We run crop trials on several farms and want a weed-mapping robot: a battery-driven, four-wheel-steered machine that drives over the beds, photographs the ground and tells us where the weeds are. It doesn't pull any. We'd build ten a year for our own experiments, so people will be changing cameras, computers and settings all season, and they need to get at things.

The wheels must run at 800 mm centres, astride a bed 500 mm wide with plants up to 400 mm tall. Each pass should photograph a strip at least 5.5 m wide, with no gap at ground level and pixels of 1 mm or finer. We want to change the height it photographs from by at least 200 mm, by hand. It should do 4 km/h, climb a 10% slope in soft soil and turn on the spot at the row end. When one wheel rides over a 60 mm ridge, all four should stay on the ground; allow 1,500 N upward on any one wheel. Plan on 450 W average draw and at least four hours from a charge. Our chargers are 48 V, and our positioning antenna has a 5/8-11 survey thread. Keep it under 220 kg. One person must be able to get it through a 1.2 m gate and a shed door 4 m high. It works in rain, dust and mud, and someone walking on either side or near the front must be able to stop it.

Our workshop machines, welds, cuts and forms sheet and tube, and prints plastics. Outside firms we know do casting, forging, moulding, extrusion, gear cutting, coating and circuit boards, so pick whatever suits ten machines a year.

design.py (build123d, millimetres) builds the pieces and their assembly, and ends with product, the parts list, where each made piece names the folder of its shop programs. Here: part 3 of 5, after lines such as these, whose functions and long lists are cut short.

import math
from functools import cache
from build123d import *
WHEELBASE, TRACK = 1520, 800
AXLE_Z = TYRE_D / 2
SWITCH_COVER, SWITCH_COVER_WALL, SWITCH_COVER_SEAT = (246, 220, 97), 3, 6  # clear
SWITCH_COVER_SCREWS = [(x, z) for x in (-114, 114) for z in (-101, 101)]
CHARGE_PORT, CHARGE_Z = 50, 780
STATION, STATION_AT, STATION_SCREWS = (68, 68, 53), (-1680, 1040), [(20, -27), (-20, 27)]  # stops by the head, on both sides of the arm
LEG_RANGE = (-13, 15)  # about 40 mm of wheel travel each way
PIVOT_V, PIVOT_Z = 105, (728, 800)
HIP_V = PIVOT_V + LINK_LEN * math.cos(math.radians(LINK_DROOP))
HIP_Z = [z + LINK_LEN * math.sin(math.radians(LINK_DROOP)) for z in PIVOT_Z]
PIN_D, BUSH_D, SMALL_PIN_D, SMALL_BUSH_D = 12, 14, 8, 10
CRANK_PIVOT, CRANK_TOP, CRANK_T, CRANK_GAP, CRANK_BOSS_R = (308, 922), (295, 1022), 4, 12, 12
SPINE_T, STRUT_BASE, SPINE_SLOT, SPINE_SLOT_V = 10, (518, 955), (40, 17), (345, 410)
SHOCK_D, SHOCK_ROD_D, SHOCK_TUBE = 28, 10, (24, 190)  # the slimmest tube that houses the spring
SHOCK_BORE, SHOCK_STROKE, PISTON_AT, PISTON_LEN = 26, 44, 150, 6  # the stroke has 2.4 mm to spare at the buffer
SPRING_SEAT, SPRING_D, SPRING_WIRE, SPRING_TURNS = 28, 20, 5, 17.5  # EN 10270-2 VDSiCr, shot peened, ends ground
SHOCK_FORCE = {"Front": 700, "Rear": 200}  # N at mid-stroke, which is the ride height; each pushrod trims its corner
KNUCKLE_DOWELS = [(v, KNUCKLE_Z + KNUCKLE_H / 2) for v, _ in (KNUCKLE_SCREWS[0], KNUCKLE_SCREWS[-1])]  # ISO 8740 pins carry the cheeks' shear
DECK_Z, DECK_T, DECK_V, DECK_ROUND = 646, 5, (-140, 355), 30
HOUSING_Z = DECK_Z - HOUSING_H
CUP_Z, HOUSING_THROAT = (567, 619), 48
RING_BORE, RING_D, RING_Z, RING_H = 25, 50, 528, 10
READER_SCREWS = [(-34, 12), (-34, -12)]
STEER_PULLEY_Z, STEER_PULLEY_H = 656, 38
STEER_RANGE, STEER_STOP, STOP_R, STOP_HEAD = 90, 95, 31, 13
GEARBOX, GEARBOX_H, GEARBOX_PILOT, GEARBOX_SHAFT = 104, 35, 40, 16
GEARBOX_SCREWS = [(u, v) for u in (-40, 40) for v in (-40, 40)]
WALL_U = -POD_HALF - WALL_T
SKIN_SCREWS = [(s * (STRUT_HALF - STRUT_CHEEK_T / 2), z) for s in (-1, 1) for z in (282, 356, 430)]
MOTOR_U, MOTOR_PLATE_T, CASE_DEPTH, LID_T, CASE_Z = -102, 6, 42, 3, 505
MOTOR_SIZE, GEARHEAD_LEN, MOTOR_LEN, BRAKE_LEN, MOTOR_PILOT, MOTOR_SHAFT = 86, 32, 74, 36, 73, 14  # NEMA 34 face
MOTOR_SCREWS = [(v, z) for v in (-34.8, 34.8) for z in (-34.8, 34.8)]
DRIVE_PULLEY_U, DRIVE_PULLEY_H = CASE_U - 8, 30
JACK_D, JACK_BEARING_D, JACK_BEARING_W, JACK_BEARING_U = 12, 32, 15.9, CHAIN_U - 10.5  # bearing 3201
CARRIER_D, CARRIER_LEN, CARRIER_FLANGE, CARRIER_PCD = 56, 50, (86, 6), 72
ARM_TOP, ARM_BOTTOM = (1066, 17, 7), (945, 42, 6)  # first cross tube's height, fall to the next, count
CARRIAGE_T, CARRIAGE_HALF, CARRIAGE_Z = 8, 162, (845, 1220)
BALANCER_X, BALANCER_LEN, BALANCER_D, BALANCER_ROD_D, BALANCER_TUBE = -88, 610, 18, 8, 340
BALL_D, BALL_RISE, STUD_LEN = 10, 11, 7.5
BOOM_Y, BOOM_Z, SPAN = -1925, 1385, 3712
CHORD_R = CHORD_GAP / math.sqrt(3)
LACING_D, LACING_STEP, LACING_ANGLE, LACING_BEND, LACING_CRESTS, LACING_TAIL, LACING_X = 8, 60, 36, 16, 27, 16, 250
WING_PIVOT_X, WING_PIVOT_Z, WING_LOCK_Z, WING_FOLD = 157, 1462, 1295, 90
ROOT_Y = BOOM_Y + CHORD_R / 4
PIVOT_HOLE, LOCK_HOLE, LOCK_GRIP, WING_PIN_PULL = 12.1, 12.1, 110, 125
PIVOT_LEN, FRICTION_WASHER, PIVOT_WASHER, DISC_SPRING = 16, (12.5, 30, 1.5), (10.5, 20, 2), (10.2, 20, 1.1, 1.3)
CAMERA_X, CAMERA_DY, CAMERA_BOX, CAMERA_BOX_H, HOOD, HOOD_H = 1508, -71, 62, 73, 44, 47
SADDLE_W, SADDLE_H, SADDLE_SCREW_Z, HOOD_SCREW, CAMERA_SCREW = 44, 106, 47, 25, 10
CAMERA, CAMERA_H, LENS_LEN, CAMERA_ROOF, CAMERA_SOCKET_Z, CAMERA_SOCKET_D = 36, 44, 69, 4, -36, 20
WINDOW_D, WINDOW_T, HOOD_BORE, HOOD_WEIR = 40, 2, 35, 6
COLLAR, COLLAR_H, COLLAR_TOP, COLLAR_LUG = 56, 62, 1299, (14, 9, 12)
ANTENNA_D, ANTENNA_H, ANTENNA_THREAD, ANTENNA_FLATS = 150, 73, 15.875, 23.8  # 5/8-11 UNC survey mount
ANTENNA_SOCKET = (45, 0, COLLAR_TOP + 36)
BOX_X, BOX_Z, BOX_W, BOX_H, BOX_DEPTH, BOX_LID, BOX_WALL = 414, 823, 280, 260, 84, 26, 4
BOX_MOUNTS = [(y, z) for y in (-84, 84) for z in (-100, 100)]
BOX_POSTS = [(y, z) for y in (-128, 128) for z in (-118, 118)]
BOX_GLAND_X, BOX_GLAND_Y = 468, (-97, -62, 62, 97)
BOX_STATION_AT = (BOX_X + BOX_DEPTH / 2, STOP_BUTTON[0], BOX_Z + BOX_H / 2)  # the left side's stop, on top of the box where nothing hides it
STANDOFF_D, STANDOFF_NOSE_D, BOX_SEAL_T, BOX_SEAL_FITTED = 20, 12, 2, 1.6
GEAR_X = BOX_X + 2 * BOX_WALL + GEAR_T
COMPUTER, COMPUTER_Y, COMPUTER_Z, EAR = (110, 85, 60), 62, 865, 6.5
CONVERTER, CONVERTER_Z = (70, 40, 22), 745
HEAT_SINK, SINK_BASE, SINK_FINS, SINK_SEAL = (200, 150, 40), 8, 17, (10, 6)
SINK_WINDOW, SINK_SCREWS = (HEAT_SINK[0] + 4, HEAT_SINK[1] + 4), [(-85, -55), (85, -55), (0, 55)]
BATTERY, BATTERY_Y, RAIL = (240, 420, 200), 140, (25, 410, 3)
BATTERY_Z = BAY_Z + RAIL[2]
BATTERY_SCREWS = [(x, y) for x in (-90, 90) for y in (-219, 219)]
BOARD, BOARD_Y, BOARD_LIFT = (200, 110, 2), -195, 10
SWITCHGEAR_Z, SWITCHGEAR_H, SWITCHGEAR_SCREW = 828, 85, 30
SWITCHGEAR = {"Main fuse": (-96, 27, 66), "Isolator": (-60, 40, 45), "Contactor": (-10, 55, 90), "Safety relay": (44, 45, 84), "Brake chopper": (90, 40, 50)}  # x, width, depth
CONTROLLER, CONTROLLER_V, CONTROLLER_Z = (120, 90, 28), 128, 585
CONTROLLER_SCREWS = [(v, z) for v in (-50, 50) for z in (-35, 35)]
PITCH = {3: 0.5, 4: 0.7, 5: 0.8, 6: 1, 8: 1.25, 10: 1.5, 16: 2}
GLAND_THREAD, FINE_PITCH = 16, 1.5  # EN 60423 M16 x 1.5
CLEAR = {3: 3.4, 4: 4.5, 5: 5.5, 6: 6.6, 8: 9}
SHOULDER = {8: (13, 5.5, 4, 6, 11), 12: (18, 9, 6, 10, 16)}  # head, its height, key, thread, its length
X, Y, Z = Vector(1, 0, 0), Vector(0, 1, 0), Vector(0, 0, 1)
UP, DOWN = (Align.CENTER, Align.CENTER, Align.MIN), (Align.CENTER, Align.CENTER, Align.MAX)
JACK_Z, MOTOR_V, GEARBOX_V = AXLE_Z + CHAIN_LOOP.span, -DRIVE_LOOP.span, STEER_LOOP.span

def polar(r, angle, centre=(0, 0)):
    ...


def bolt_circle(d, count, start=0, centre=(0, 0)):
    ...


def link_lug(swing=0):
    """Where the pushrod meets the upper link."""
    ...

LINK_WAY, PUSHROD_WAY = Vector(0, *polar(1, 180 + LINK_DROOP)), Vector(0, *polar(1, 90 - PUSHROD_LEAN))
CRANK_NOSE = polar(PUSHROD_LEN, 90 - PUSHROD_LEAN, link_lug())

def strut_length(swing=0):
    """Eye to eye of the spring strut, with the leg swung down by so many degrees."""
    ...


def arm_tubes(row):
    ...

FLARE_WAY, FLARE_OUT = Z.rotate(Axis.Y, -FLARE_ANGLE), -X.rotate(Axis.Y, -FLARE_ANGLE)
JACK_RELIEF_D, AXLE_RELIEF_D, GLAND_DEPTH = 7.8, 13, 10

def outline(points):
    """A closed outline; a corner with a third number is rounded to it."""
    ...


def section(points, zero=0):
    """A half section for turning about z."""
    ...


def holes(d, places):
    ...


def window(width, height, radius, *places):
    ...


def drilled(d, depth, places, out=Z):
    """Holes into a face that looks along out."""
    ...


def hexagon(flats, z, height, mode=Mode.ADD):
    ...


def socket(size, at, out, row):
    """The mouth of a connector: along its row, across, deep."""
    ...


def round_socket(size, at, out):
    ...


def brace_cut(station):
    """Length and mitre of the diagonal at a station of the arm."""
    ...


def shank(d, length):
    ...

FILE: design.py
def motor_body(size, length):
    with BuildPart() as body:
        Box(size, size, length, align=DOWN)
        chamfer(body.edges().filter_by(Axis.Z), 5)
    return body.part


def make_traction_gearhead():
    case = motor_body(MOTOR_SIZE, GEARHEAD_LEN)
    with BuildPart() as gearhead:
        add(case)
        Cylinder(MOTOR_PILOT / 2, 2, align=UP)
        drilled(MOTOR_SHAFT + 0.1, 22.1, [(0, 0, 2)])
        drilled(5, 12, [(x, y, 0) for x, y in MOTOR_SCREWS])
    return gearhead.part


def make_traction_brake():
    with BuildPart() as brake:
        Box(MOTOR_SIZE - 2, MOTOR_SIZE - 2, BRAKE_LEN, align=UP)
        chamfer(brake.edges().filter_by(Axis.Z), 18)
        chamfer(brake.edges().group_by(Axis.Z)[-1], 2)
        drilled(34, 8, [(0, 0, BRAKE_LEN)])
        drilled(7, 4, [(x, y, BRAKE_LEN) for x, y in bolt_circle(66, 4, 45)])
        Cylinder(7, BRAKE_LEN - 2, align=UP)
    return brake.part


def make_steering_gearbox():
    case = motor_body(GEARBOX, GEARBOX_H)
    with BuildPart() as gearbox:
        add(case)
        Cylinder(GEARBOX_PILOT / 2, 3, align=UP)
        drilled(GEARBOX_SHAFT + 0.1, 23.1, [(0, 0, 3)])
        drilled(6, 14, [(x, y, 0) for x, y in GEARBOX_SCREWS])
    return gearbox.part


def make_shock_tube():
    foot, mouth = SHOCK_TUBE
    with BuildPart() as tube:
        with BuildSketch(Plane.YZ):
            add(outline([(-9, -9, 8), (9, -9, 8), (9, foot - 8), (5, foot), (-5, foot), (-9, foot - 8)]))
            holes(SMALL_PIN_D + 0.05, [(0, 0)])
        extrude(amount=9.9, both=True)
        Box(SPINE_T + 0.3, 30, 34, mode=Mode.SUBTRACT)
        with Locations((0, 0, foot)):
            Cylinder(SHOCK_D / 2, mouth - foot, align=UP)
        drilled(SHOCK_ROD_D + 0.1, 40, [(0, 0, mouth)])
        drilled(SHOCK_BORE, PISTON_AT + PISTON_LEN + SHOCK_STROKE / 2 - SPRING_SEAT, [(0, 0, SPRING_SEAT)], -Z)
    return tube.part


def make_shock_rod():
    with BuildPart() as rod:
        with Locations((0, 0, PISTON_AT)):
            Cylinder(SHOCK_BORE / 2 - 0.05, PISTON_LEN, align=UP)
            Cylinder(SHOCK_ROD_D / 2, strut_length() - PISTON_AT - 6, align=UP)
        with Locations((0, 0, strut_length())):
            Cylinder(9, CRANK_GAP - 0.2, rotation=(0, 90, 0))
            Cylinder(SMALL_PIN_D / 2 + 0.025, CRANK_GAP, rotation=(0, 90, 0), mode=Mode.SUBTRACT)
    return rod.part


def make_shock_spring():
    length = PISTON_AT - SPRING_SEAT
    with BuildPart() as spring:  # main and tender spring as one coil
        with BuildLine():
            coil = Helix(length / SPRING_TURNS, length, SPRING_D / 2, center=(0, 0, SPRING_SEAT))
        with BuildSketch(Plane(origin=coil @ 0, z_dir=coil % 0)):
            Circle(SPRING_WIRE / 2)
        sweep(is_frenet=True)
        with Locations((0, 0, SPRING_SEAT)):
            Box(SHOCK_D, SHOCK_D, length, align=UP, mode=Mode.INTERSECT)
    return spring.part


def make_balancer_stud():
    with BuildPart() as stud:
        revolve(section([(0, BALL_RISE), (2.5, BALL_RISE), (2.5, 0), *shank(6, STUD_LEN)]), axis=Axis.Z)
        hexagon(8, 0, 2.5)
        with Locations((0, 0, BALL_RISE)):
            Sphere(BALL_D / 2)
    return stud.part


def ball_socket(body):
    """One half of the balancer along z, with a socket at the origin that opens toward +x."""
    with BuildPart() as half:
        revolve(section([(0, -8), (8, -8, 5), (8, 8), (5, 14), (5, 20), *body]), axis=Axis.Z)
        Sphere(BALL_D / 2 + 0.03, rotation=(0, 90, 0), mode=Mode.SUBTRACT)
        drilled(7.5, 8, [(8, 0, 0)], X)
    return half.part


def make_balancer_tube():
    r, bore = BALANCER_D / 2, BALANCER_ROD_D / 2 + 0.2
    return ball_socket([(r, 20), (r, BALANCER_TUBE, 2), (bore, BALANCER_TUBE), (bore, 25), (0, 25)])


def make_balancer_rod():
    r, tip = BALANCER_ROD_D / 2, BALANCER_TUBE - 5
    return ball_socket([(r, 20), (r, tip), (0, tip)])


# ======================================================================== bought electrics
RJ45, MICRO_FIT_2, MICRO_FIT_4 = (11.9, 6.9, 13.2), (7.4, 4.4, 6.2), (7.4, 7.4, 6.2)  # RJ45 to IEC 60603-7
SMA, M12_SOCKET, POD_SOCKET_H = (8.4, 4.2), (16.4, 10.2), 14
M8_SOCKET, M17_SOCKET, SB50 = (11.4, 7.2), (21.4, 10.2), (17, 16.5, 15.2)  # M8 and M12 to IEC 61076-2
# The pod is drained, not sealed, so its controller and plugs are IP67.
MOTOR_SOCKET, SUPPLY_SOCKET = (12, 35), -28  # up and to each side from the controller's middle
MOTOR_PLUG_TILT = 22  # each motor's angled plug takes the far socket, and is turned so that the two leads pass each other
DATA_SOCKET_X, POWER_SOCKET_X, POWER_SOCKET_Y, DATA_PITCH = BOX_GLAND_X - GEAR_X, 12, 25, 35
BATTERY_SOCKET_Z, CHARGE_BOSS, POWER_SOCKET = 150, (44, 24, 26), (DATA_PITCH / 2, 20)
KNOB_AT, STATION_GLAND_Z = Vector(SWITCHGEAR["Isolator"][0], 0, SWITCH_COVER[2]), 16
ISOLATOR_SHAFT, ISOLATOR_HUB, KNOB_STEM_D, KNOB_TURN = 6, (12, 10), 14, 90


def make_motor_controller():
    length, height, depth = CONTROLLER
    with BuildPart() as case:
        Box(height, length, depth, align=UP)
        fillet(case.edges().filter_by(Axis.Z), 4)
        drilled(4, 9, [(z, v, 0) for v, z in CONTROLLER_SCREWS], -Z)
        for side in (-1, 1):
            round_socket(M17_SOCKET, (MOTOR_SOCKET[0], side * MOTOR_SOCKET[1], depth), Z)
        round_socket(M12_SOCKET, (SUPPLY_SOCKET, 0, depth), Z)
        round_socket(M8_SOCKET, (-height / 2, 0, depth / 2), -X)
    return case.part


def make_encoder_reader():
    with BuildPart() as reader:
        with Locations((-RING_D / 2 - 0.5, 0)):
            Box(15.5, 36, HOUSING_Z - RING_Z, align=(Align.MAX, Align.CENTER, Align.MAX))
        drilled(CLEAR[4], 20, [(u, v, 0) for u, v in READER_SCREWS])
    return reader.part


def make_battery():
    width, length, height = BATTERY
    with BuildPart() as battery:
        Box(width, length, height, align=UP)
        fillet(battery.edges().filter_by(Axis.Z), 6)
        Box(width - 20, length + 36, 3, align=UP)
        drilled(CLEAR[6], 3, [(x, y, 3) for x, y in BATTERY_SCREWS])
        with Locations((0, (length + CHARGE_BOSS[1]) / 2, CHARGE_Z - BATTERY_Z)):
            Box(*CHARGE_BOSS)
        with BuildSketch(Plane(origin=(0, length / 2, BATTERY_SOCKET_Z))):  # handle
            RectangleRounded(132, 56, 14)
            window(120, 46, 9, (0, 0))
        extrude(amount=9, both=True)
        for pole in (-1, 1):
            for end, face, z in ((-1, length / 2, BATTERY_SOCKET_Z), (1, length / 2 + CHARGE_BOSS[1], CHARGE_Z - BATTERY_Z)):
                socket(SB50, (pole * 9, end * face, z), end * Y, X)
                with Locations((pole * 9, end * (face - 10), z)):
                    Box(7, 12, 2.5)
    return battery.part


def make_switchgear(name):
    _, width, depth = SWITCHGEAR[name]
    with BuildPart() as case:
        Box(width, SWITCHGEAR_H, depth - 18, align=UP)
        Box(width, 45, depth, align=UP)
        drilled(7, 4, [((k - (width // 13 - 1) / 2) * 12, y, depth - 18) for k in range(width // 13) for y in (-33, 33)])
        drilled(4, 9, [(0, y, 0) for y in (-SWITCHGEAR_SCREW, SWITCHGEAR_SCREW)], -Z)
        if name == "Isolator":
            drilled(*ISOLATOR_HUB, [(0, 0, depth)])
    return case.part


def make_isolator_shaft():
    """The switch's rotor, with its square shaft to the knob on the cover."""
    with BuildPart() as shaft:
        Cylinder(ISOLATOR_HUB[0] / 2 - 0.05, ISOLATOR_HUB[1], align=DOWN)
        Box(ISOLATOR_SHAFT, ISOLATOR_SHAFT, KNOB_AT.Z + 3 - SWITCHGEAR["Isolator"][2], align=UP)
    return shaft.part


def make_knob_bezel():
    with BuildPart() as bezel:
        Cylinder(20, 4, align=UP)
        Cylinder(11, 9, align=DOWN)
        drilled(KNOB_STEM_D, 13, [(0, 0, 4)])
    return bezel.part


def make_isolator_knob():
    """It slips off the shaft when the cover is taken off."""
    stem = KNOB_STEM_D / 2 - 0.05
    with BuildPart() as knob:
        revolve(section([(0, -10), (9, -10), (9, -9), (stem, -9), (stem, 4), (18, 4), (18, 8), (0, 8)]), axis=Axis.Z)
        with Locations((0, 0, 5)):
            Box(10, 52, 19, align=UP)
        socket((ISOLATOR_SHAFT + 0.1, ISOLATOR_SHAFT + 0.1, 13.2), (0, 0, -10), -Z, X)
    return knob.part


def make_switch_cover():
    width, height, depth = SWITCH_COVER
    with BuildPart() as cover:  # without the gasket in its rim
        with BuildSketch():
            RectangleRounded(width, height, 8)
        extrude(amount=depth)
        chamfer(cover.edges().group_by(Axis.Z)[-1], 2)
        with BuildSketch():
            Rectangle(width - 2 * SWITCH_COVER_WALL, height - 2 * SWITCH_COVER_WALL)
            window(18, 18, 6, *[(x + math.copysign(2, x), z + math.copysign(2, z)) for x, z in SWITCH_COVER_SCREWS])
        extrude(amount=depth - SWITCH_COVER_WALL, mode=Mode.SUBTRACT)
        drilled(CLEAR[4], depth, [(x, z, depth) for x, z in SWITCH_COVER_SCREWS])
        drilled(9, depth - SWITCH_COVER_SEAT, [(x, z, depth) for x, z in SWITCH_COVER_SCREWS])
        with Locations(KNOB_AT):
            Cylinder(15, 9, align=DOWN)
        drilled(22, 9, [KNOB_AT])
    return cover.part


def make_stop_button():
    with BuildPart() as button:
        revolve(section([(0, -18), (11, -18), (11, 0), (14.5, 0), (14.5, 10), (11, 10), (11, 17), (20, 17), (20, 30, 8), (0, 30)]), axis=Axis.Z)
    return button.part


def make_stop_contacts():
    with BuildPart() as block:
        Cylinder(15, 14, align=DOWN)
        with Locations((0, 0, -14)):
            Box(30, 36, 28, align=DOWN)
        drilled(22, 14, [(0, 0, 0)])
    return block.part


def make_stop_station():
    with BuildPart() as case:
        with BuildSketch():
            RectangleRounded(*STATION[:2], 6)
        extrude(amount=STATION[2])
        chamfer(case.edges().group_by(Axis.Z)[-1], 2)
        drilled(22, 20, [(0, 0, STATION[2])])
        drilled(4, 10, [(y, s * z, 0) for y, z in STATION_SCREWS for s in (1, -1)], -Z)  # one pair for either hand
        drilled(GLAND_THREAD, GLAND_DEPTH, [(-STATION[0] / 2, 0, STATION_GLAND_Z)], -X)
    return case.part


def make_heat_sink():
    width, height, depth = HEAT_SINK
    with BuildPart() as sink:
        Box(width, height, SINK_BASE, align=DOWN)
        with GridLocations((width - 2) / (SINK_FINS - 1), 0, SINK_FINS, 1):
            Box(2, height, depth, align=DOWN)
        drilled(4, SINK_BASE - 1, [(y, z, 0) for y, z in SINK_SCREWS])
    return sink.part


def box_shell(depth):
    """Base or lid of the enclosure, open toward +z."""
    with BuildPart() as shell:
        with BuildSketch():
            RectangleRounded(BOX_W, BOX_H, 8)
        extrude(amount=depth)
        chamfer(shell.edges().group_by(Axis.Z)[0], 2)
        with BuildSketch(Plane.XY.offset(BOX_WALL)):
            Rectangle(BOX_W - 2 * BOX_WALL, BOX_H - 2 * BOX_WALL)
            window(22, 22, 6, *[(y + math.copysign(4, y), z + math.copysign(4, z)) for y, z in BOX_POSTS])
        extrude(amount=depth, mode=Mode.SUBTRACT)
    return shell.part


def make_enclosure():
    shell = box_shell(BOX_DEPTH)
    with BuildPart() as base:
        add(shell)
        with Locations(*BOX_MOUNTS):
            Cylinder(9, 2 * BOX_WALL, align=UP)
        drilled(STANDOFF_NOSE_D + 1, 2 * BOX_WALL, [(y, z, 0) for y, z in BOX_MOUNTS], -Z)
        socket((*SINK_WINDOW, BOX_WALL), (0, 0, 0), -Z, X)
        drilled(5, 14, [(y, z, BOX_DEPTH) for y, z in BOX_POSTS])
        drilled(CLEAR[4], BOX_WALL, [(BOX_STATION_AT[1] + v, BOX_H / 2, BOX_STATION_AT[0] - BOX_X + u) for u, v in STATION_SCREWS], Y)
        drilled(16, BOX_WALL, [(y, -BOX_H / 2, BOX_GLAND_X - BOX_X) for y in BOX_GLAND_Y], -Y)
        with Locations(Plane(origin=(0, -BOX_H / 2, BOX_GLAND_X - BOX_X), z_dir=-Y).location):
            Cylinder(8.5, 7, align=UP)  # membrane vent
        for side in (-1, 1):  # recessed side panels
            socket((BOX_H - 50, BOX_DEPTH - 26, 2), (side * BOX_W / 2, 0, BOX_DEPTH / 2), side * X, Y)
    return base.part


def make_enclosure_lid():
    shell = box_shell(BOX_LID)
    with BuildPart() as lid:
        add(shell)
        chamfer(lid.faces().sort_by(Axis.Z)[-1].outer_wire().edges(), 1)
        drilled(CLEAR[5], BOX_LID, [(y, z, 0) for y, z in BOX_POSTS], -Z)
        drilled(10, 6, [(y, z, 0) for y, z in BOX_POSTS], -Z)
    return lid.part


def eared_case(size):
    with BuildPart() as case:
        Box(*size, align=UP)
        Box(20, size[1] + 4 * EAR, 2, align=UP)
        drilled(CLEAR[4], 2, [(0, end * (size[1] / 2 + EAR), 2) for end in (-1, 1)])
        with Locations((0, size[1] / 3, size[2])), GridLocations(10, 0, int(size[0] // 10) - 1, 1):
            Box(5, size[1], 4, align=DOWN, mode=Mode.SUBTRACT)
    return case.part


def make_image_computer():
    case, low = eared_case(COMPUTER), -COMPUTER[1] / 2
    with BuildPart() as computer:
        add(case)
        for k in (-1, 0, 1):
            socket(RJ45, (k * DATA_PITCH, low, DATA_SOCKET_X), -Y, X)
        socket(MICRO_FIT_2, (POWER_SOCKET[0], low + POWER_SOCKET[1], COMPUTER[2]), Z, X)
    return computer.part


def make_navigation_computer():
    case, low = eared_case(COMPUTER), -COMPUTER[1] / 2
    with BuildPart() as computer:
        add(case)
        socket(RJ45, (-DATA_PITCH, low, DATA_SOCKET_X), -Y, X)
        socket(MICRO_FIT_4, (0, low, DATA_SOCKET_X), -Y, X)
        round_socket(SMA, (DATA_PITCH, low, DATA_SOCKET_X), -Y)
        socket(MICRO_FIT_2, (-POWER_SOCKET[0], low + POWER_SOCKET[1], COMPUTER[2]), Z, X)
    return computer.part


def make_converter():
    case = eared_case(CONVERTER)
    with BuildPart() as converter:
        add(case)
        for side in (-1, 1):
            socket(MICRO_FIT_2, (side * POWER_SOCKET_Y, CONVERTER[1] / 2, POWER_SOCKET_X), Y, X)
        socket(MICRO_FIT_4, (CONVERTER[0] / 2, 0, POWER_SOCKET_X), X, Y)
    return converter.part


def make_camera():
    with BuildPart() as camera:
        Box(CAMERA, CAMERA, CAMERA_H, align=DOWN)
        revolve(section([(0, 0), (13, 0), (13, -8), (16, -10), (16, -LENS_LEN), (13, -LENS_LEN), (12, 0.5 - LENS_LEN), (0, 0.5 - LENS_LEN)], CAMERA_H), axis=Axis.Z)
        drilled(4, 8, [(x, 0, 0) for x in (-CAMERA_SCREW, CAMERA_SCREW)])
        mouth = (CAMERA_BOX / 2, 0, CAMERA_SOCKET_Z + CAMERA_ROOF)  # flush with the housing, so that the plug's nut stands free
        with Locations(Plane(origin=mouth, z_dir=X).location):
            Cylinder(CAMERA_SOCKET_D / 2, (CAMERA_BOX - CAMERA) / 2, align=DOWN)
        round_socket(M12_SOCKET, mouth, X)
    return camera.part


def make_camera_window():
    with BuildPart() as pane:
        Cylinder(WINDOW_D / 2, WINDOW_T, align=UP)
    return pane.part

def make_antenna():
    r = ANTENNA_D / 2
    with BuildPart() as antenna:
        revolve(section([(0, 0), (20, 0), (22, 26), (50, 42), (r, 48), (r, 57, 4), (40, ANTENNA_H, 90), (0, ANTENNA_H)]), axis=Axis.Z)
        mouth = (ANTENNA_SOCKET[0], 0, ANTENNA_SOCKET[2] - COLLAR_TOP)
        with Locations(mouth):
            Cylinder(7, 10, align=UP)
        round_socket(SMA, mouth, -Z)
        drilled(ANTENNA_THREAD, 20, [(0, 0, 0)], -Z)
    return antenna.part


def make_antenna_bolt():
    with BuildPart() as bolt:
        hexagon(ANTENNA_FLATS, 0, 10)
        revolve(section([(0, 0), *shank(ANTENNA_THREAD, 25.4)]), axis=Axis.Z)
    return bolt.part


# ======================================================================== placing
CORNERS = {"front left": (1, 1), "front right": (-1, 1), "rear left": (1, -1), "rear right": (-1, -1)}
WINGS = {"left": 1, "right": -1}
COUNT = {}


def place(at, z=Z, x=None):
    z = Vector(z)
    return Plane(origin=at, z_dir=z, x_dir=x or (Z if abs(z.X) > 0.9 else X)).location


def places(points, z=Z, x=None):
    return [place(p, z, x) for p in points]


def way(corner, direction):
    (sx, sy), d = CORNERS[corner], Vector(direction)
    return Vector(sx * d.X, sy * d.Y, d.Z)


def spot(corner, u, v, z):
    return way(corner, (TRACK / 2 + u, v - WHEELBASE / 2, z))


def corners(points, z=Z, x=None, plate=False, both=False):
    """The same places at all four corners. Plates are turned over for the other hand; both adds the place opposite in u."""
    z = Vector(z)
    x = Vector(x or (Z if abs(z.X) > 0.9 else X))
    return [place(spot(c, s * u, v, height), way(c, z) * s * (sx * sy if plate else 1), way(c, x))
            for c, (sx, sy) in CORNERS.items() for u, v, height in points for s in ((1, -1) if both else (1,))]


def by_corner(*lists):
    """Several lists of places, sorted so that those of one corner stand together."""
    return [p for k in range(4) for group in lists for p in group[k * len(group) // 4:(k + 1) * len(group) // 4]]


def wings(points, z=Z, x=None, plate=False):
    """The same places on the left and on the right."""
    def hand(s, d):
        return Vector(s * Vector(d).X, Vector(d).Y, Vector(d).Z)
    x = x or (Z if abs(Vector(z).X) > 0.9 else X)
    return [place(hand(s, p), hand(s, z) * (s if plate else 1), hand(s, x)) for s in WINGS.values() for p in points]


def lacing_places():
    return [place((s * LACING_X, *polar(CHORD_R / 2, angle, (BOOM_Y, BOOM_Z))), (0, *polar(s, angle)), s * X) for s in WINGS.values() for angle in (60, 180, 300)]


def on_pivots(*seats):
    """Places on both wings' hinge lines: so far behind the hinge's middle, and looking which way."""
    return [place((s * WING_PIVOT_X, ROOT_Y + y, WING_PIVOT_Z), out) for s in WINGS.values() for y, out in seats]


def brace_place(station):
    (y, high), (_, low), s = arm_tubes(ARM_TOP)[station], arm_tubes(ARM_BOTTOM)[station], (-1) ** station
    run, rise = polar(1, brace_cut(station)[1])
    return [place((0, y, (high + low) / 2), (s * run, 0, rise), (-s * rise, 0, run))]


def put(name, piece, locations):
    COUNT[name] = len(locations)
    return [location * piece for location in locations]


def every(*names):
    return [f"{name}-{k + 1}" for name in names for k in range(COUNT[name])]


def share(where, among, *names):
    """The copies that belong to one corner or side."""
    k, n = list(among).index(where), len(among)
    return [copy for name in names for copy in every(name)[k * COUNT[name] // n:(k + 1) * COUNT[name] // n]]


# ======================================================================== parts list
ALUMINIUM, ORANGE, BLACK = "aluminium 6061-T6", "#f47216", "black paint"


def thread(male, d, start, end, pitch=None):
    return {"male": male, "d": d, "pitch": pitch or PITCH[d], "from": list(start), "to": list(end)}


def made(names, material=ALUMINIUM, finish="aluminium", **more):
    return {name: {"folder": name.lower().replace(" ", "_"), "material": material, "finish": finish, **more} for name in names.split(", ")}


def standard(names, size, finish="stainless steel"):
    return {name: {"bought": size, "finish": finish} for name in names.split(", ")}


def unit(name, sold_as, material, finish, grams, **more):
    return {name: {"bought": sold_as, "material": material, "finish": finish, "grams": grams, **more}}


def shoulder_screw(name, d, length, grams):
    m, tail = SHOULDER[d][3:]
    return unit(name, f"shoulder screw {d} x {length}, M{m}, ISO 7379, 12.9, black zinc flake", "alloy steel 42CrMo4", "black zinc steel", grams,
                threads=[thread(True, m, (0, 0, -length), (0, 0, -length - tail))])


def cable_gland(name, cable, colour):
    return unit(name, f"cable gland M16 x 1.5, cable {cable} mm, nylon, IP68", "PA6", f"{colour} plastic", 7, threads=[thread(True, 16, (0, 0, 0), (0, 0, -8), 1.5)])


def switchgear(name, sold_as, finish, grams):
    return unit(name, sold_as, "PA6-GF30 V0", finish, grams, threads=[thread(False, 4, (0, y, 0), (0, y, 9)) for y in (-SWITCHGEAR_SCREW, SWITCHGEAR_SCREW)])


def parts_list():
    traction = "brushless gear motor 86 mm, 48 V 250 W, 3000 rpm, planetary gearhead 5:1, 3.7 N m rated, 6.7 N m peak, with encoder and 1 N m spring brake, IP65"
    steering = "brushless gear motor 48 V 100 W, 3000 rpm, planetary gearbox 120:1, 15 N m rated, 30 N m peak, with encoder and 0.5 N m brake, IP65"
    encoder = "magnetic encoder ring and reader 50, bore 25, absolute 18 bit, RS-485, potted, IP67"
    shocks = {}
    for axle, force in SHOCK_FORCE.items():
        strut = f"oil-damped coil spring strut {SHOCK_ROD_D}/{SHOCK_D}, stroke {SHOCK_STROKE}, 50 N/mm with tender spring, {force} N at mid-stroke, clevis and eye"
        shocks |= {**unit(f"{axle} shock tube", strut, "stainless steel 304", "stainless steel", 270), **unit(f"{axle} shock rod", strut, "stainless steel 304", "chrome", 85),
                   **unit(f"{axle} shock spring", strut, "spring steel", "steel", 170)}
    balancer = "gas spring 8/18, stroke 280, length 645, 120 N, damped, ball sockets with M6 studs, stainless"
    rod_end = "spherical rod end bearing POS 8, ISO 12240-4 series K"
    plunger = "indexing plunger M16 x 1.5, pin 8, spring loaded, no rest position, stainless"
    isolator, door_knob = "battery isolator switch 60 V DC 63 A with 6 mm shaft", "door-coupling knob for a 6 mm shaft, red, M22, IP65"
    enclosure = "polycarbonate enclosure 280 x 260 x 110, IP66"
    bearing_nut = dict(sold_as="lock nut KM6, M30 x 1.5, self-locking by a steel friction ring", material="steel C45", finish="zinc steel", grams=43, threads=[thread(False, 30, (0, 0, 0), (0, 0, 7), 1.5)])
    return {
        # Laser-cut metal is deburred, and its edges are broken 0.3.
        **made("Chassis side, Chassis floor, Chassis frame, Front panel, Skirt post, Gear plate, Box standoff, Outrigger flange, End rib, Mid rib, Cross rib, Hip cheek, Spine, "
               "Outrigger gusset, Outrigger web, Leg link, Crank plate, Pushrod, Knuckle block, Knuckle cheek, Steering housing, Pod deck, Pod wall, Pod back, Pod floor, Pod lug, Pod plate, "
               "Strut wall, Strut cheek, Strut bar, Motor plate, Belt case lid, Shaft cap, Bearing cartridge, Bearing carrier, Left axle block, Right axle block, "
               "Arm side, Arm shim, Arm tube, Nose post, First brace, Second brace, Third brace, Fourth brace, Fifth brace, Arm stay, Carriage plate, "
               "Head side, Head back, Stop bar, Head rung, Hinge rib, Wing cheek, Wing root, Wing chord, Wing tip, Mast"),
        **made("Outer tube, Inner tube, Wing lacing", "aluminium 6061-T4"),
        **made("Chassis cover, Strut skin", "aluminium 5052-H32"),
        **made("Camera clamp, Mast foot, Mast collar", "ASA", ORANGE + " plastic"),
        **made("Nose cover, Middle cover, Tail cover, Lower cover, Belt case, Camera housing, Lens hood", "PA12", ORANGE + " paint"),
        **made("Kingpin, Jackshaft, Axle", "alloy steel 42CrMo4", "zinc steel"),
        **made("Seal sleeve, Axle spacer", "stainless steel 303", "stainless steel"),
        **made("Wheel hub, Wheel spider", "structural steel S355", BLACK),
        **made("Gib", "acetal (POM)", "white plastic"),
        **made("Head pane", "acrylic", "clear"),
        **made("Power board", "FR4", "green"),
        # Screws without a lock nut have medium thread lock; those that touch plastics have a dry locking patch.
        **standard("Switch cover screw, Chassis cover screw, Skirt screw, Pod plate screw, Skin screw, Controller screw, Switchgear screw, Sink screw, "
                   "Camera screw, Mast screw, Lower cover screw, Box stop screw", "ISO7380 M4x10"),
        **standard("Station screw", "ISO7380 M4x16"),
        **standard("Gear screw", "ISO7380 M4x6"),
        **standard("Board screw", "ISO7380 M3x6"),
        **standard("Clamp screw", "ISO4762 M4x20"),
        **standard("Saddle screw", "ISO4762 M4x40"),
        **standard("Saddle nut", "ISO10511 M4"),
        **standard("Reader screw", "ISO4762 M4x25"),
        **standard("Belt case screw", "ISO4762 M4x50"),
        **standard("Top cover screw", "ISO4762 M4x55"),
        **standard("Cartridge screw", "ISO7380 M6x10"),
        **standard("Motor screw, Axle block screw", "ISO7380 M5x16"),
        **standard("Gib screw", "ISO7380 M5x20"),
        **standard("Lid screw", "ISO4762 M5x30"),
        **standard("Carrier screw", "ISO7380 M6x14"),
        **standard("Deck screw, Gearbox screw, Box screw", "ISO7380 M6x16"),
        **standard("Knuckle screw, Standoff screw, Battery screw", "ISO7380 M6x20"),
        **standard("Head stop screw", "ISO4762 M6x16"),
        **standard("Rim screw", "ISO7380 M8x20"),
        **standard("Strut screw, Spider screw", "ISO7380 M8x25"),
        **standard("Steering stop screw", "ISO4762 M8x16"),
        **standard("Flange screw", "ISO4762 M8x25"),
        **standard("Arm screw", "ISO4762 M8x30"),
        **standard("Steering set screw", "ISO4026 M5x10"),
        **standard("Motor set screw", "ISO4026 M4x4"),
        **standard("Hood screw", "TAPPING 2.9x9.5"),
        **standard("Crank nut, Lug nut, Buffer nut, Battery nut, Head stop nut", "ISO7040 M6"),
        **standard("Flange nut, Arm nut, Rim nut, Spider nut", "ISO7040 M8"),
        **standard("Leg nut, Wing pivot nut, Jackshaft nut", "ISO7040 M10"),
        **standard("Axle nut", "ISO7040 M16"),
        **standard("Jackshaft washer, Pivot washer", "ISO7089 M10"),
        **standard("Axle washer", "ISO7089 M16"),
        **standard("Jam nut", "ISO4035 M8"),
        **standard("Saddle insert, Foot insert", "INSERT M4x8", "brass"),
        **standard("Wheel bearing inner, Wheel bearing outer", "BEARING 6204", "steel"),
        **shoulder_screw("Leg pin", PIN_D, 70, 86),
        **shoulder_screw("Wing pivot", PIN_D, PIVOT_LEN, 39),
        **shoulder_screw("Crank pin", SMALL_PIN_D, 20, 15),
        **shoulder_screw("Lug pin", SMALL_PIN_D, 50, 27),
        **shoulder_screw("Buffer pin", SMALL_PIN_D, 70, 35),
        **unit("Leg bush", "flanged plain bush 12 x 14 x 12, flange 20, plastic", "acetal (POM)", "dark grey plastic", 1),
        **unit("Wing bush", "flanged plain bush 12 x 14 x 6, flange 20, plastic", "acetal (POM)", "dark grey plastic", 0.6),
        **unit("Crank bush", "flanged plain bush 8 x 10 x 5.5, flange 15, plastic", "acetal (POM)", "dark grey plastic", 0.4),
        **unit("Wing lock pin", "ball lock pin 12 x 110, round handle, stainless", "stainless steel 304", "stainless steel", 124),
        **unit("Height lock body", plunger, "stainless steel 303", "stainless steel", 28, threads=[thread(True, 16, (0, 0, 0), (0, 0, 0.3 - CARRIAGE_T), 1.5)]),
        **unit("Height lock pin", plunger, "stainless steel 303", "black plastic", 30),
        **unit("Rod end", rod_end, "zinc steel", "zinc steel", 21.7, threads=[thread(True, 8, (0, 0, -42), (0, 0, -17))]),
        **unit("Rod end ball", rod_end, "bearing steel", "chrome", 10.3),
        **shocks,
        **unit("Leg buffer", "polyurethane spring 20 x 8 x 53, 90 Shore A", "rubber PU", "black rubber", 17),
        **unit("Balancer tube", balancer, "stainless steel 304", "stainless steel", 190),
        **unit("Balancer rod", balancer, "stainless steel 304", "chrome", 140),
        **unit("Balancer stud", balancer, "stainless steel 303", "stainless steel", 8, threads=[thread(True, 6, (0, 0, 0), (0, 0, -STUD_LEN))]),
        **unit("Head buffer", "rubber square cord 8 x 8, EPDM 60 Shore A, 140 long", "rubber EPDM", "black rubber", 11),
        **unit("Friction washer", "friction washer 12.5 x 30 x 1.5, bonded lining", "phenolic", "dark grey plastic", 1.5),
        **unit("Disc spring", "disc spring DIN 2093 A, 20 x 10.2 x 1.1, free height 1.55, stainless", "stainless steel 301", "stainless steel", 2),
        **unit("Steering bearing cup", "taper roller bearing 32006, 30 x 55 x 17", "bearing steel 100Cr6", "ground steel", 56),
        **unit("Steering bearing cone", "taper roller bearing 32006, 30 x 55 x 17", "bearing steel 100Cr6", "ground steel", 114),
        **unit("Jackshaft bearing inner", "double-row angular contact ball bearing 3201-2RS, 12 x 32 x 15.9", "bearing steel 100Cr6", "ground steel", 16),
        **unit("Jackshaft bearing outer", "double-row angular contact ball bearing 3201-2RS, 12 x 32 x 15.9", "bearing steel 100Cr6", "ground steel", 42),
        **unit("Circlip", "internal circlip DIN 472, 32 x 1.2", "spring steel", "blackened steel", 2.2, flexible=True),
        **unit("Shaft seal", "double-lip shaft seal 40 x 55 x 7, NBR", "rubber NBR", "black rubber", 14),
        **unit("Collar seal", "V-ring seal V-40A, NBR", "rubber NBR", "black rubber", 4),
        **unit("Bearing nut", **bearing_nut),
        **unit("Kingpin nut", **bearing_nut),
        **unit("Strut dowel", "grooved pin 8 x 20, half length grooved, stainless", "stainless steel 303", "stainless steel", 7.9),
        **unit("Knuckle dowel", "grooved pin ISO 8740, 8 x 20, full length grooved, stainless", "stainless steel 303", "stainless steel", 7.9),
        **unit("Kingpin key", "parallel key DIN 6885 A, 8 x 7 x 28", "steel C45", "steel", 11.5),
        **unit("Axle key", "parallel key DIN 6885 A, 6 x 6 x 28", "steel C45", "steel", 7.5),
        **unit("Pulley key", "parallel key DIN 6885 A, 4 x 4 x 28", "steel C45", "steel", 3.4),
        **unit("Steering belt", "timing belt HTD 8M, 30 wide, endless, 800 long, 100 teeth", "rubber", "black rubber", 135, flexible=True),
        **unit("Drive belt", "timing belt HTD 5M, 25 wide, endless, 450 long, 90 teeth", "rubber", "black rubber", 38, flexible=True),
        **unit("Kingpin pulley", "timing pulley HTD 8M, 40 teeth, 30 mm belt, one flange, bore 30, keyway, two M8 holes", "aluminium 6061", "aluminium", 680,
               threads=[thread(False, 8, (0, y, 0), (0, y, 18)) for y in (-STOP_R, STOP_R)]),
        **unit("Steering pulley", "timing pulley HTD 8M, 22 teeth, 30 mm belt, bore 16, keyway", "aluminium 6061", "aluminium", 195,
               threads=[thread(False, 5, (-8, 0, STEER_PULLEY_H / 2), (-23, 0, STEER_PULLEY_H / 2))]),
        **unit("Jackshaft pulley", "timing pulley HTD 5M, 60 teeth, 25 mm belt, no flanges, bore 12, keyway, four 14 mm holes", "aluminium 6061", "aluminium", 485),
        **unit("Motor pulley", "timing pulley HTD 5M, 18 teeth, 25 mm belt, bore 14, keyway", "steel C45", "blackened steel", 95,
               threads=[thread(False, 4, (-7, 0, DRIVE_PULLEY_H / 2), (-11.5, 0, DRIVE_PULLEY_H / 2))]),
        **unit("Chain", "roller chain 06B-1, 100 links, with connecting link", "steel C45", "blackened steel", 390),
        **unit("Axle sprocket", "sprocket 06B, 28 teeth, bore 20, keyway, hardened teeth", "steel C45", "steel", 316),
        **unit("Tyre", "pneumatic tyre 3.00-10 with inner tube, 416 x 100, 150 kg", "rubber", "black rubber", 2300),
        **unit("Rim half", "half of a split rim 2.50-10, light alloy", "aluminium 6061", "aluminium", 450),
        **unit("Traction gearhead", traction, "steel C45", "stainless steel", 1000, threads=[thread(False, 5, (x, y, 0), (x, y, -12)) for x, y in MOTOR_SCREWS]),
        **unit("Traction motor", traction, "aluminium 6061", BLACK, 1750),
        **unit("Traction brake and encoder", traction, "aluminium 6061", "aluminium", 600),
        **unit("Traction rotor", traction, "steel C45", "steel", 80),
        **unit("Steering gearbox", steering, "aluminium 6061", "aluminium", 1000, threads=[thread(False, 6, (x, y, 0), (x, y, -14)) for x, y in GEARBOX_SCREWS]),
        **unit("Steering motor", steering, "aluminium 6061", BLACK, 850),
        **unit("Steering motor encoder", steering, "aluminium 6061", "aluminium", 120),
        **unit("Steering output shaft", steering, "steel C45", "steel", 150),
        **unit("Encoder ring", encoder, "stainless steel 430", "stainless steel", 70),
        **unit("Encoder reader", encoder, "PA6-GF30", "black plastic", 25),
        **unit("Motor controller", "two-channel brushless servo controller 100 V 15 A, CAN, with safe torque off, over-voltage trip, brake outputs and encoder inputs, "
               "IP67, with M17, M12 and M8 sockets", "aluminium 6061", "black anodised aluminium", 480,
               threads=[thread(False, 4, (z, v, 0), (z, v, 9)) for v, z in CONTROLLER_SCREWS]),
        **unit("Grommet", "slit rubber grommet, hole 28, bore 7, wall 8", "rubber EPDM", "black rubber", 8),
        **unit("Frame grommet", "rubber grommet, hole 8, bore 4, wall 8", "rubber EPDM", "black rubber", 0.6),
        **unit("Leg grommet", "rubber grommet, hole 12, bore 7, wall 8", "rubber EPDM", "black rubber", 1.2),
        **unit("Panel grommet", "rubber edge grommet, oblong, hole 206 x 29, wall 4", "rubber EPDM", "black rubber", 9),
        **unit("Blind grommet", "blind rubber grommet, hole 6.5, wall 6", "rubber EPDM", "black rubber", 0.4),
        **unit("Stop grommet", "flanged polyurethane bush 22 x 4.3 x 6, flange 27 x 1.5", "rubber PU", "black rubber", 4),
        **unit("Charge port plug", "blind rubber grommet, hole 50, wall 2", "rubber EPDM", "black rubber", 14),
        **unit("Cover seal", "self-adhesive EPDM sponge strip 6 x 3, 2.5 m", "rubber EPDM", "black rubber", 18),
        **unit("Cover washer", "sealing washer 4.1 x 9 x 0.8, black nylon", "PA6", "black plastic", 0.05),
        **unit("Box stop washer", "sealing washer 4.1 x 9 x 0.8, black nylon", "PA6", "black plastic", 0.05),
        **unit("Sink seal", "self-adhesive EPDM sponge strip 10 x 6, 0.8 m", "rubber EPDM", "black rubber", 18),
        **unit("Battery rail", "self-adhesive wear strip 25 x 3, nylon, 410 long", "PA6", "white plastic", 35),
        **unit("Heat sink", "extruded heat sink 200 x 150 x 40, 0.6 K/W, with thermal pad", "aluminium 6061", "black anodised aluminium", 1090,
               threads=[thread(False, 4, (y, z, 0), (y, z, 1 - SINK_BASE)) for y, z in SINK_SCREWS]),
        **unit("Box seal", "flat sealing washer 12 x 20 x 2, EPDM", "rubber EPDM", "black rubber", 0.5),
        **unit("Battery spacer", "heavy washer DIN 7349, 6.4 x 17 x 3, stainless", "stainless steel 304", "stainless steel", 4.6),
        **unit("Pod socket", "M12 power panel connector, M-coded, 6 poles, 8 A, M16 x 1.5, IP67, with cable tail", "brass C360", "nickel", 28,
               threads=[thread(True, GLAND_THREAD, (0, 0, 0), (0, 0, -8), FINE_PITCH)]),
        **cable_gland("Side gland", "5 to 10", "light grey"),
        **cable_gland("Floor gland", "5 to 10", "black"), **cable_gland("Box gland", "5 to 10", "black"), **cable_gland("Data gland", "3 to 7", "black"),
        **cable_gland("Panel gland", "3 to 7", "black"), **cable_gland("Station gland", "3 to 7", "black"),
        **cable_gland("Twin gland", "2 x 4.3", "black"),
        **unit("Battery", "LiFePO4 battery 48 V 50 Ah with BMS, protection, thermistors, charging socket and handle", "aluminium 5052-H32", BLACK, 21000),
        **switchgear("Main fuse", "fuse holder with 30 A gPV fuse 14 x 51", "dark grey plastic", 110),
        **switchgear("Isolator", isolator, "dark grey plastic", 140),
        **unit("Isolator shaft", isolator, "zinc steel", "zinc steel", 20),
        **unit("Knob bezel", door_knob, "PA6", "black plastic", 8, threads=[thread(True, 22, (0, 0, 0), (0, 0, -9), 1)]),
        **unit("Isolator knob", door_knob, "PA6", "#c0202a plastic", 17),
        **unit("Switch cover", "clear polycarbonate switchgear cover 246 x 220 x 97 with gasket and one M22 entry, IP65", "PC", "clear", 560,
               threads=[thread(False, 22, KNOB_AT, KNOB_AT - 9 * Z, 1)]),
        **switchgear("Contactor", "DC contactor 60 V 63 A with mirror contact, coil 48 V 5 W with suppressor", "light grey plastic", 480),
        **switchgear("Safety relay", "two-channel safety relay 48 V DC, two outputs (one closes 3 s later), contactor monitoring, radio stop and reset", "#2a3238 plastic", 240),
        **switchgear("Brake chopper", "brake chopper 57 V with resistor, 100 W on a metal plate, 500 W peak", "aluminium", 260),
        **unit("Stop station", "emergency stop enclosure 68 x 68 x 53 with contact block 2 NC, IP65", "PC", "yellow plastic", 110,
               threads=[thread(False, 22, (0, 0, STATION[2]), (0, 0, STATION[2] - 20), 1), *[thread(False, 4, (y, s * z, 0), (y, s * z, 10)) for y, z in STATION_SCREWS for s in (1, -1)],
                        thread(False, GLAND_THREAD, (-STATION[0] / 2, 0, STATION_GLAND_Z), (GLAND_DEPTH - STATION[0] / 2, 0, STATION_GLAND_Z), FINE_PITCH)]),
        **unit("Emergency stop button", "emergency stop button 22 mm, 40 mm head, twist release", "PA6", "#c0202a plastic", 40, threads=[thread(True, 22, (0, 0, -2), (0, 0, -18), 1)]),
        **unit("Stop contact block", "contact block 2 NC with M22 mounting nut, 6 A", "PA6", "black plastic", 35, threads=[thread(False, 22, (0, 0, 0), (0, 0, -14), 1)]),
        **unit("Enclosure", enclosure + ", base with vent, four M16 entries, a cut-out and two 4.5 mm holes in its top", "PC", "#e4e7ea plastic", 800,
               threads=[thread(False, 5, (y, z, BOX_DEPTH), (y, z, BOX_DEPTH - 14)) for y, z in BOX_POSTS]
               + [thread(False, 16, (y, -BOX_H / 2, BOX_GLAND_X - BOX_X), (y, BOX_WALL - BOX_H / 2, BOX_GLAND_X - BOX_X), 1.5) for y in BOX_GLAND_Y]),
        **unit("Enclosure lid", enclosure + ", lid with gasket", "PC", "#e4e7ea plastic", 470),
        **unit("Image computer", "fanless image computer 24 V 30 W, two PoE ports, removable 8 TB SSD", "aluminium 6061", "black anodised aluminium", 750),
        **unit("Navigation computer", "fanless navigation computer 24 V 10 W with RTK GNSS receiver, IMU, 4G radio and CAN", "aluminium 6061", "black anodised aluminium", 600),
        **unit("Converter", "DC-DC converter 48 V to 24 V, 75 W", "aluminium 6061", "aluminium", 130),
        **unit("Camera", "GigE PoE camera 20 MP, 1 inch sensor, with 4 mm wide-angle C-mount lens, M12 X-coded socket, IP67, 4 W", "aluminium 6061", "black anodised aluminium", 230,
               threads=[thread(False, 4, (x, 0, 0), (x, 0, -8)) for x in (-CAMERA_SCREW, CAMERA_SCREW)]),
        **unit("Camera window", "glass window 40 x 2", "glass", "clear", 6),
        **unit("Antenna", "GNSS survey antenna 150 mm, 5/8-11 mount", "ASA", "white plastic", 400, threads=[thread(False, ANTENNA_THREAD, (0, 0, 0), (0, 0, 20), 25.4 / 11)]),
        **unit("Antenna bolt", "hexagon bolt 5/8-11 UNC x 1, stainless", "stainless steel 304", "stainless steel", 75, threads=[thread(True, ANTENNA_THREAD, (0, 0, 0), (0, 0, -25.4), 25.4 / 11)]),
        **unit("Board standoff", "hexagon standoff M3 x 10, male-female, stainless", "stainless steel 303", "stainless steel", 2,
               threads=[thread(True, 3, (0, 0, 0), (0, 0, -6)), thread(False, 3, (0, 0, BOARD_LIFT), (0, 0, BOARD_LIFT - 7))]),
    }


# ======================================================================== mechanism and order of assembly
def step(copies, direction=None, travel=30, **more):
    copies = [copies] if isinstance(copies, str) else copies
    return {"put": copies, **({} if direction is None else {"from": list(Vector(direction)), "travel": travel}), **more}


def group(name, steps, direction, travel):
    """Built aside, then brought in as one."""
    return [{"group": name, "steps": steps}, step("@" + name, direction, travel)]


def joined(kind, firsts, seconds):
    return [[a, b, kind] for a in firsts for b in seconds]


def paired(kind, firsts, seconds):
    return [[a, b, kind] for a, b in zip(firsts, seconds)]


def corner_mechanism(c):
    """Bodies, joins, joints and drives of one leg and its pod."""
    def all_of(names):
        return share(c, CORNERS, *names.split(", "))

    def one(name):
        return all_of(name)[0]

    def body(name):
        return name if name == "chassis" else f"{c} {name}"

    def hinge(name, on, moves, at, axis, **more):
        return {"name": f"{c} {name}", "type": "hinge", "on": body(on), "moves": body(moves), "at": spot(c, *at), "axis": axis, **more}

    def loop(first, second, at):
        return {"between": [body(first), body(second)], "at": spot(c, 0, *at), "axis": X}
    links, bushes, pins, nuts = all_of("Leg link"), all_of("Leg bush"), all_of("Leg pin"), all_of("Leg nut")
    balls, cups, cones, swing = all_of("Rod end ball"), all_of("Steering bearing cup"), all_of("Steering bearing cone"), X * CORNERS[c][1]
    outer, inner, gussets, webs = all_of("Outer tube"), all_of("Inner tube"), all_of("Outrigger gusset"), all_of("Outrigger web")
    tube, rod, spring = shock(c)
    strut_way = way(c, Vector(0, *CRANK_TOP) - Vector(0, *STRUT_BASE)).normalized()
    return {
        "bodies": {
            body("upper link"): [links[1], *bushes[4:], balls[0], *all_of("Lug pin, Lug nut")],
            body("lower link"): [links[0], *bushes[:4]],
            body("crank"): [*all_of("Crank plate"), *all_of("Crank pin")[:3], *all_of("Crank nut")[:3], balls[1]],
            body("pushrod"): all_of("Pushrod, Rod end, Jam nut"),
            body("strut tube"): [tube, spring],
            body("strut rod"): [rod],
            body("knuckle"): pins[2:] + nuts[2:] + all_of("Knuckle block, Knuckle cheek, Knuckle screw, Knuckle dowel, Kingpin, Kingpin key, Kingpin nut, Pod socket, Kingpin pulley, "
                                                          "Steering stop screw, Seal sleeve, Collar seal, Steering bearing cone, Bearing nut, Encoder ring"),
            body("pod"): [axle_block(c)] + all_of(
                "Pod deck, Pod wall, Pod back, Pod floor, Pod lug, Pod plate, Pod plate screw, Grommet, Steering housing, Steering bearing cup, Shaft seal, Deck screw, "
                "Encoder reader, Reader screw, Motor controller, Controller screw, Steering gearbox, Steering motor, Steering motor encoder, Gearbox screw, Steering belt, "
                "Nose cover, Middle cover, Tail cover, Top cover screw, Lower cover, Lower cover screw, Strut wall, Strut cheek, Strut bar, Strut skin, Skin screw, Motor plate, Strut screw, "
                "Traction gearhead, Traction motor, Traction brake and encoder, Motor screw, Drive belt, Chain, Bearing cartridge, Cartridge screw, Jackshaft bearing outer, Circlip, "
                "Belt case, Belt case lid, Belt case screw, Shaft cap, Bearing carrier, Carrier screw, Wheel bearing outer, Axle block screw, Strut dowel"),
            body("steering output"): all_of("Steering output shaft, Steering pulley, Steering set screw"),
            body("wheel"): all_of("Tyre, Rim half, Rim screw, Rim nut, Spider screw, Spider nut, Wheel spider, Wheel hub, Axle, Axle key, Axle sprocket, Axle spacer, "
                                  "Wheel bearing inner, Axle washer, Axle nut"),
            body("jackshaft"): all_of("Jackshaft, Jackshaft bearing inner, Pulley key, Jackshaft pulley, Jackshaft washer, Jackshaft nut"),
            body("traction rotor"): all_of("Traction rotor, Motor pulley, Motor set screw"),
        },
        "joins": [  # all welds are TIG fillets
            *joined("weld", outer + inner, all_of("Outrigger flange, End rib, Mid rib, Cross rib")),
            *joined("weld", gussets + webs, all_of("Outrigger flange, Cross rib")), *joined("weld", gussets, all_of("Mid rib")[1:]),
            *paired("weld", gussets + gussets, outer + inner), *joined("weld", webs[:1], outer), *joined("weld", webs[1:], inner),
            *joined("weld", all_of("Hip cheek"), all_of("End rib")),
            *joined("weld", all_of("Spine"), all_of("End rib, Mid rib")),
            *joined("weld", all_of("Pod wall, Pod back"), all_of("Pod deck, Pod floor")),
            *paired("weld", all_of("Pod lug"), all_of("Pod floor, Pod deck")),
            *joined("weld", all_of("Strut cheek"), all_of("Strut wall, Strut bar, Motor plate")),
            *joined("weld", all_of("Wheel hub"), all_of("Wheel spider")),
            *joined("press", bushes[:4], links[:1]), *joined("press", bushes[4:], links[1:]),
            *joined("press", all_of("Crank bush"), all_of("Spine")),
            *joined("press", cups + all_of("Shaft seal"), all_of("Steering housing")),
            *joined("glue", all_of("Encoder ring"), all_of("Kingpin")),
            *joined("press", all_of("Collar seal"), all_of("Kingpin")),
            *joined("press", all_of("Wheel bearing outer"), all_of("Bearing carrier")),
            *joined("press", all_of("Jackshaft bearing outer"), all_of("Bearing cartridge")),
            *joined("glue", all_of("Shaft cap"), all_of("Belt case lid")),
            *joined("press", all_of("Strut dowel"), all_of("Steering housing")),
            *joined("press", all_of("Knuckle dowel"), all_of("Knuckle block")),
            *paired("press", all_of("Knuckle dowel"), all_of("Knuckle cheek") * len(KNUCKLE_DOWELS)),
        ],
        "joints": [
            hinge("leg", "chassis", "upper link", (0, HIP_V, HIP_Z[1]), swing, range=LEG_RANGE, holds_by=[spring, rod]),
            hinge("lower link", "chassis", "lower link", (0, HIP_V, HIP_Z[0]), swing),
            hinge("knuckle", "upper link", "knuckle", (0, PIVOT_V, PIVOT_Z[1]), swing),
            hinge("crank", "chassis", "crank", (0, *CRANK_PIVOT), swing),
            hinge("pushrod", "crank", "pushrod", (0, *CRANK_NOSE), swing),  # two ball joints that work in one plane
            hinge("strut tube", "chassis", "strut tube", (0, *STRUT_BASE), swing),
            {**hinge("strut rod", "strut tube", "strut rod", (0, *STRUT_BASE), strut_way), "type": "slide"},
            hinge("steering", "knuckle", "pod", (0, 0, sum(CUP_Z) / 2), Z, range=[-STEER_RANGE, STEER_RANGE]),
            hinge("steering output", "pod", "steering output", (0, GEARBOX_V, DECK_Z), Z),
            hinge("wheel", "pod", "wheel", (WALL_U + CARRIER_LEN / 2, 0, AXLE_Z), X),
            hinge("jackshaft", "pod", "jackshaft", (JACK_BEARING_U - JACK_BEARING_W / 2, 0, JACK_Z), X),
            hinge("traction rotor", "pod", "traction rotor", (MOTOR_U, MOTOR_V, JACK_Z), X),
        ],
        "loops": [loop("lower link", "knuckle", (PIVOT_V, PIVOT_Z[0])), loop("pushrod", "upper link", link_lug()), loop("strut rod", "crank", CRANK_TOP)],
        "stops": [{"joint": f"{c} leg", "at": end, "between": [link, one("Leg buffer")]} for end, link in zip(LEG_RANGE, links)],
        "bends": [[one("Leg buffer"), link] for link in links],
        "springs": [{"copy": spring, "from": [body("strut tube"), spot(c, 0, *STRUT_BASE) + strut_way * SPRING_SEAT],
                     "to": [body("strut rod"), spot(c, 0, *STRUT_BASE) + strut_way * PISTON_AT]}],
        "couples": [
            {"follows": f"{c} steering output", "drive": f"{c} steering", "between": all_of("Steering pulley, Kingpin pulley"), "belt": one("Steering belt")},
            {"follows": f"{c} jackshaft", "drive": f"{c} wheel", "between": all_of("Jackshaft, Axle sprocket"), "belt": one("Chain")},
            {"follows": f"{c} traction rotor", "drive": f"{c} jackshaft", "between": all_of("Motor pulley, Jackshaft pulley"), "belt": one("Drive belt")},
        ],
        "drives": [
            {"joint": f"{c} steering", "by": all_of("Steering gearbox, Steering output shaft"), "rated": 25, "peak": 50, "speed": 80, "brake": True},
            {"joint": f"{c} wheel", "by": all_of("Traction gearhead, Traction rotor"), "rated": 30, "peak": 55, "speed": 385, "brake": True},
        ],
    }


def axle_block(c):
    return f"{'Left' if CORNERS[c][0] > 0 else 'Right'} axle block-{1 if CORNERS[c][1] > 0 else 2}"


def shock(c):
    return [f"{'Front' if CORNERS[c][1] > 0 else 'Rear'} shock {part}-{1 if CORNERS[c][0] > 0 else 2}" for part in ("tube", "rod", "spring")]


def corner_order(c):
    def all_of(names):
        return share(c, CORNERS, *names.split(", "))

    def fit(copies, direction=None, travel=30, **more):
        return step(all_of(copies) if isinstance(copies, str) else copies, direction and way(c, direction), travel, **more)

    def aside(name, steps, direction, travel):
        return group(f"{c} {name}", steps, way(c, direction), travel)
    links, bushes, pins, nuts = all_of("Leg link"), all_of("Leg bush"), all_of("Leg pin"), all_of("Leg nut")
    cups, cones, rims, ribs = all_of("Steering bearing cup"), all_of("Steering bearing cone"), all_of("Rim half"), all_of("Mid rib")
    inner, outer, cheeks, screws = all_of("Wheel bearing inner"), all_of("Wheel bearing outer"), all_of("Knuckle cheek"), all_of("Knuckle screw")
    king_keys, axle_keys, skin_screws = all_of("Kingpin key"), all_of("Axle key"), all_of("Skin screw")
    ends, balls, jam, plates, crank_bushes = all_of("Rod end"), all_of("Rod end ball"), all_of("Jam nut"), all_of("Crank plate"), all_of("Crank bush")
    gussets, webs = all_of("Outrigger gusset"), all_of("Outrigger web")
    outrigger = [fit("Outrigger flange"), fit("Inner tube", X), fit("Cross rib", Y), fit("Outer tube", path=[way(c, 20 * X), way(c, 40 * Y), way(c, 60 * X)]),
                 fit(ribs[1:], -Y, 170), fit(ribs[:1], -Y, 100), fit(webs[:1], Y), fit(webs[1:], -Y), fit(gussets[:1], -Z, 40), fit(gussets[1:], Z, 40),
                 fit("End rib", -Y), fit("Hip cheek", -Y), fit("Spine", Z), fit(crank_bushes[:1], X), fit(crank_bushes[1:], -X)]
    housing = [fit("Steering housing"), fit(cups[:1], -Z), fit(cups[1:], Z, 40), fit(cones[1:], Z, 40), fit("Shaft seal", Z)]
    kingpin = [fit("Kingpin"), fit(king_keys[:1], Y), fit("Kingpin pulley", -Z, 180), fit("Steering stop screw", -Z), fit("Seal sleeve", -Z, 140)]
    strut = [fit("Strut wall"), fit("Strut cheek", -X), fit("Motor plate", -X, 60), fit("Strut bar", -X)]
    carrier = [fit("Bearing carrier"), fit([inner[0], outer[0]], -X), fit("Axle spacer", X, 50), fit([inner[1], outer[1]], X)]
    axle = [fit("Axle"), fit(axle_keys[:1], Z), fit("Axle sprocket", X, 140)]
    cartridge = [fit("Bearing cartridge"), fit("Jackshaft bearing inner, Jackshaft bearing outer", -X), fit("Circlip", -X)]
    jackshaft = [fit("Jackshaft"), *aside("cartridge", cartridge, -X, 80), fit("Pulley key", Z)]
    knuckle = [fit("Knuckle block"), fit(cheeks[:1], X), fit(screws[::2], X), fit(cheeks[1:], -X), fit(screws[1::2], -X),
               fit(all_of("Knuckle dowel")[::2], X), fit(all_of("Knuckle dowel")[1::2], -X)]
    wheel = [fit("Tyre"), fit(rims[:1], X, 60), fit(rims[1:], -X, 60), fit("Rim screw", X), fit("Rim nut", -X),
             *aside("spider", [fit("Wheel hub"), fit("Wheel spider", X)], -X, 80), fit("Spider screw", X), fit("Spider nut", -X)]
    pod = [fit("Pod deck"), fit("Pod wall", -Z), fit("Pod back", -X), fit("Pod floor", -Z), fit("Pod lug", X),
           fit("Grommet", Y, 15),  # slit: lifted out while a motor's plug passes, and closed round its lead
           *aside("housing", housing, X, 140), fit("Deck screw", Z), *aside("kingpin", kingpin, Z, 140), fit(cones[:1], -Z, 60), fit("Bearing nut", -Z, 40),
           fit("Encoder ring", -Z), fit("Encoder reader", -Z, 40), fit("Reader screw", -Z, 40), fit("Motor controller", X, 140), fit("Controller screw", -X),
           fit("Steering gearbox, Steering motor, Steering motor encoder, Steering output shaft", -Z, 180), fit("Gearbox screw", Z),
           fit("Steering pulley", Z, 50), fit("Steering set screw", -Y), fit("Steering belt", in_place="wound"),  # endless, slid down over the fixed pulley
           fit("Strut dowel", -X), *aside("strut", strut, -X, 60), fit("Strut screw", -X, 70),
           *aside("carrier", carrier, X, 40), fit("Carrier screw", X),
           *aside("axle", axle, -X, 180), *aside("jackshaft set", jackshaft, -X, 90), fit("Cartridge screw", -X), fit("Chain", in_place="threaded"),
           fit("Strut skin", -X), fit(skin_screws[:len(SKIN_SCREWS)], -X), fit(skin_screws[len(SKIN_SCREWS):], FLARE_OUT),
           fit([axle_block(c)], -X, 60), fit("Axle block screw", X), fit("Traction gearhead, Traction motor, Traction brake and encoder, Traction rotor", X, 220), fit("Motor screw", -X),
           fit("Motor pulley", -X, 50), fit("Motor set screw", Y, 12), fit("Jackshaft pulley", -X, 60), fit("Jackshaft washer", -X), fit("Jackshaft nut", -X),
           fit("Drive belt", in_place="wound"),  # endless, slid over the flangeless pulley
           fit("Belt case", -X, 60), *aside("lid", [fit("Belt case lid"), fit("Shaft cap", -X)], -X, 30), fit("Belt case screw", -X, 60),
           fit("Collar seal", Z, 110), fit(king_keys[1:], Y), *aside("knuckle set", knuckle, Z, 100), fit("Kingpin nut", Z), fit("Pod socket", Z),
           fit("Middle cover", path=[way(c, 135 * Y), 60 * Z]), fit("Nose cover", -Y, 150), fit("Tail cover", path=[way(c, 20 * Y), 60 * Z]), fit("Top cover screw", Z, 70)]
    rod = PUSHROD_WAY
    pushrod = [fit("Pushrod"), *aside("lower rod end", [fit([ends[0], balls[0]]), fit(jam[:1], rod)], -rod, 30),
               *aside("upper rod end", [fit([ends[1], balls[1]]), fit(jam[1:], -rod)], rod, 30)]
    leg = [*aside("outrigger", outrigger, X, 40), fit("Flange screw", X), fit("Flange nut", -X),
           *aside("lower link set", [fit(links[:1]), fit(bushes[0:4:2], X), fit(bushes[1:4:2], -X)], -Y, 60),
           *aside("upper link set", [fit(links[1:]), fit(bushes[4::2], X), fit(bushes[5::2], -X)], -Y, 60), fit(pins[:2], X, 100), fit(nuts[:2], -X),
           *aside("wheel pod", pod, -Y, 300), fit(pins[2:], X, 100), fit(nuts[2:], -X), *aside("pushrod set", pushrod, rod, 50), fit("Lug pin", X, 80), fit("Lug nut", -X),
           fit("Leg buffer", path=[way(c, 30 * LINK_WAY), way(c, 80 * X)]), fit("Buffer pin", X, 90), fit("Buffer nut", -X),
           fit(shock(c), Z), fit(plates[:1], X), fit(plates[1:], -X), fit("Crank pin", X, 40), fit("Crank nut", -X)]
    closing = [fit("Pod plate", X), fit("Pod plate screw", X), fit("Lower cover", -Z, 90), fit("Lower cover screw", -Z, 90),
               fit(axle_keys[1:], Z), *aside("wheel set", wheel, X, 130), fit("Axle washer", X, 40), fit("Axle nut", X, 40)]
    return leg, closing


def wing_mechanism(side):
    def all_of(names):
        return share(side, WINGS, *names.split(", "))
    s, chords, lacings, cheeks = WINGS[side], all_of("Wing chord"), all_of("Wing lacing"), all_of("Wing cheek")
    wing, pin = f"{side} wing", f"{side} lock pin"
    return {
        "bodies": {wing: all_of("Wing cheek, Wing bush, Wing root, Wing chord, Wing lacing, Wing tip, Camera housing, Saddle insert, Camera clamp, Clamp screw, Saddle screw, Saddle nut, "
                                "Camera, Camera screw, Lens hood, Camera window, Hood screw"),
                   pin: all_of("Wing lock pin")},
        "joins": [*joined("weld", chords, all_of("Wing root, Wing tip")), *paired("weld", lacings, chords), *paired("weld", lacings, chords[1:] + chords[:1]),
                  *joined("weld", cheeks, all_of("Wing root")), *paired("press", all_of("Wing bush"), cheeks),
                  *joined("weld", all_of("Hinge rib"), all_of("Head side")),
                  *joined("press", all_of("Saddle insert"), all_of("Camera housing")),  # knurled and set in hot
                  *joined("glue", all_of("Camera window"), all_of("Lens hood"))],
        "joints": [{"name": pin, "type": "slide", "on": "head", "moves": pin, "at": [s * WING_PIVOT_X, ROOT_Y, WING_LOCK_Z], "axis": -Y, "range": [0, WING_PIN_PULL], "comes_out": True},
                   # Upright, the wing is held by the same pin in its second hole
                   {"name": f"{side} wing fold", "type": "hinge", "on": "head", "moves": wing, "at": [s * WING_PIVOT_X, ROOT_Y, WING_PIVOT_Z], "axis": -s * Y,
                    "range": [0, WING_FOLD], "after": {pin: WING_PIN_PULL}, "holds_by": [all_of("Wing lock pin")[0], cheeks[0]]}],
        "stops": [{"joint": f"{side} wing fold", "at": end, "between": [cheeks[0], all_of("Head side")[0]]} for end in (0, WING_FOLD)],
        "tools": [{"on": all_of("Camera")[0], "at": [s * CAMERA_X, BOOM_Y + CAMERA_DY, BOOM_Z - CAMERA_H], "payload_kg": 0.5}],
    }
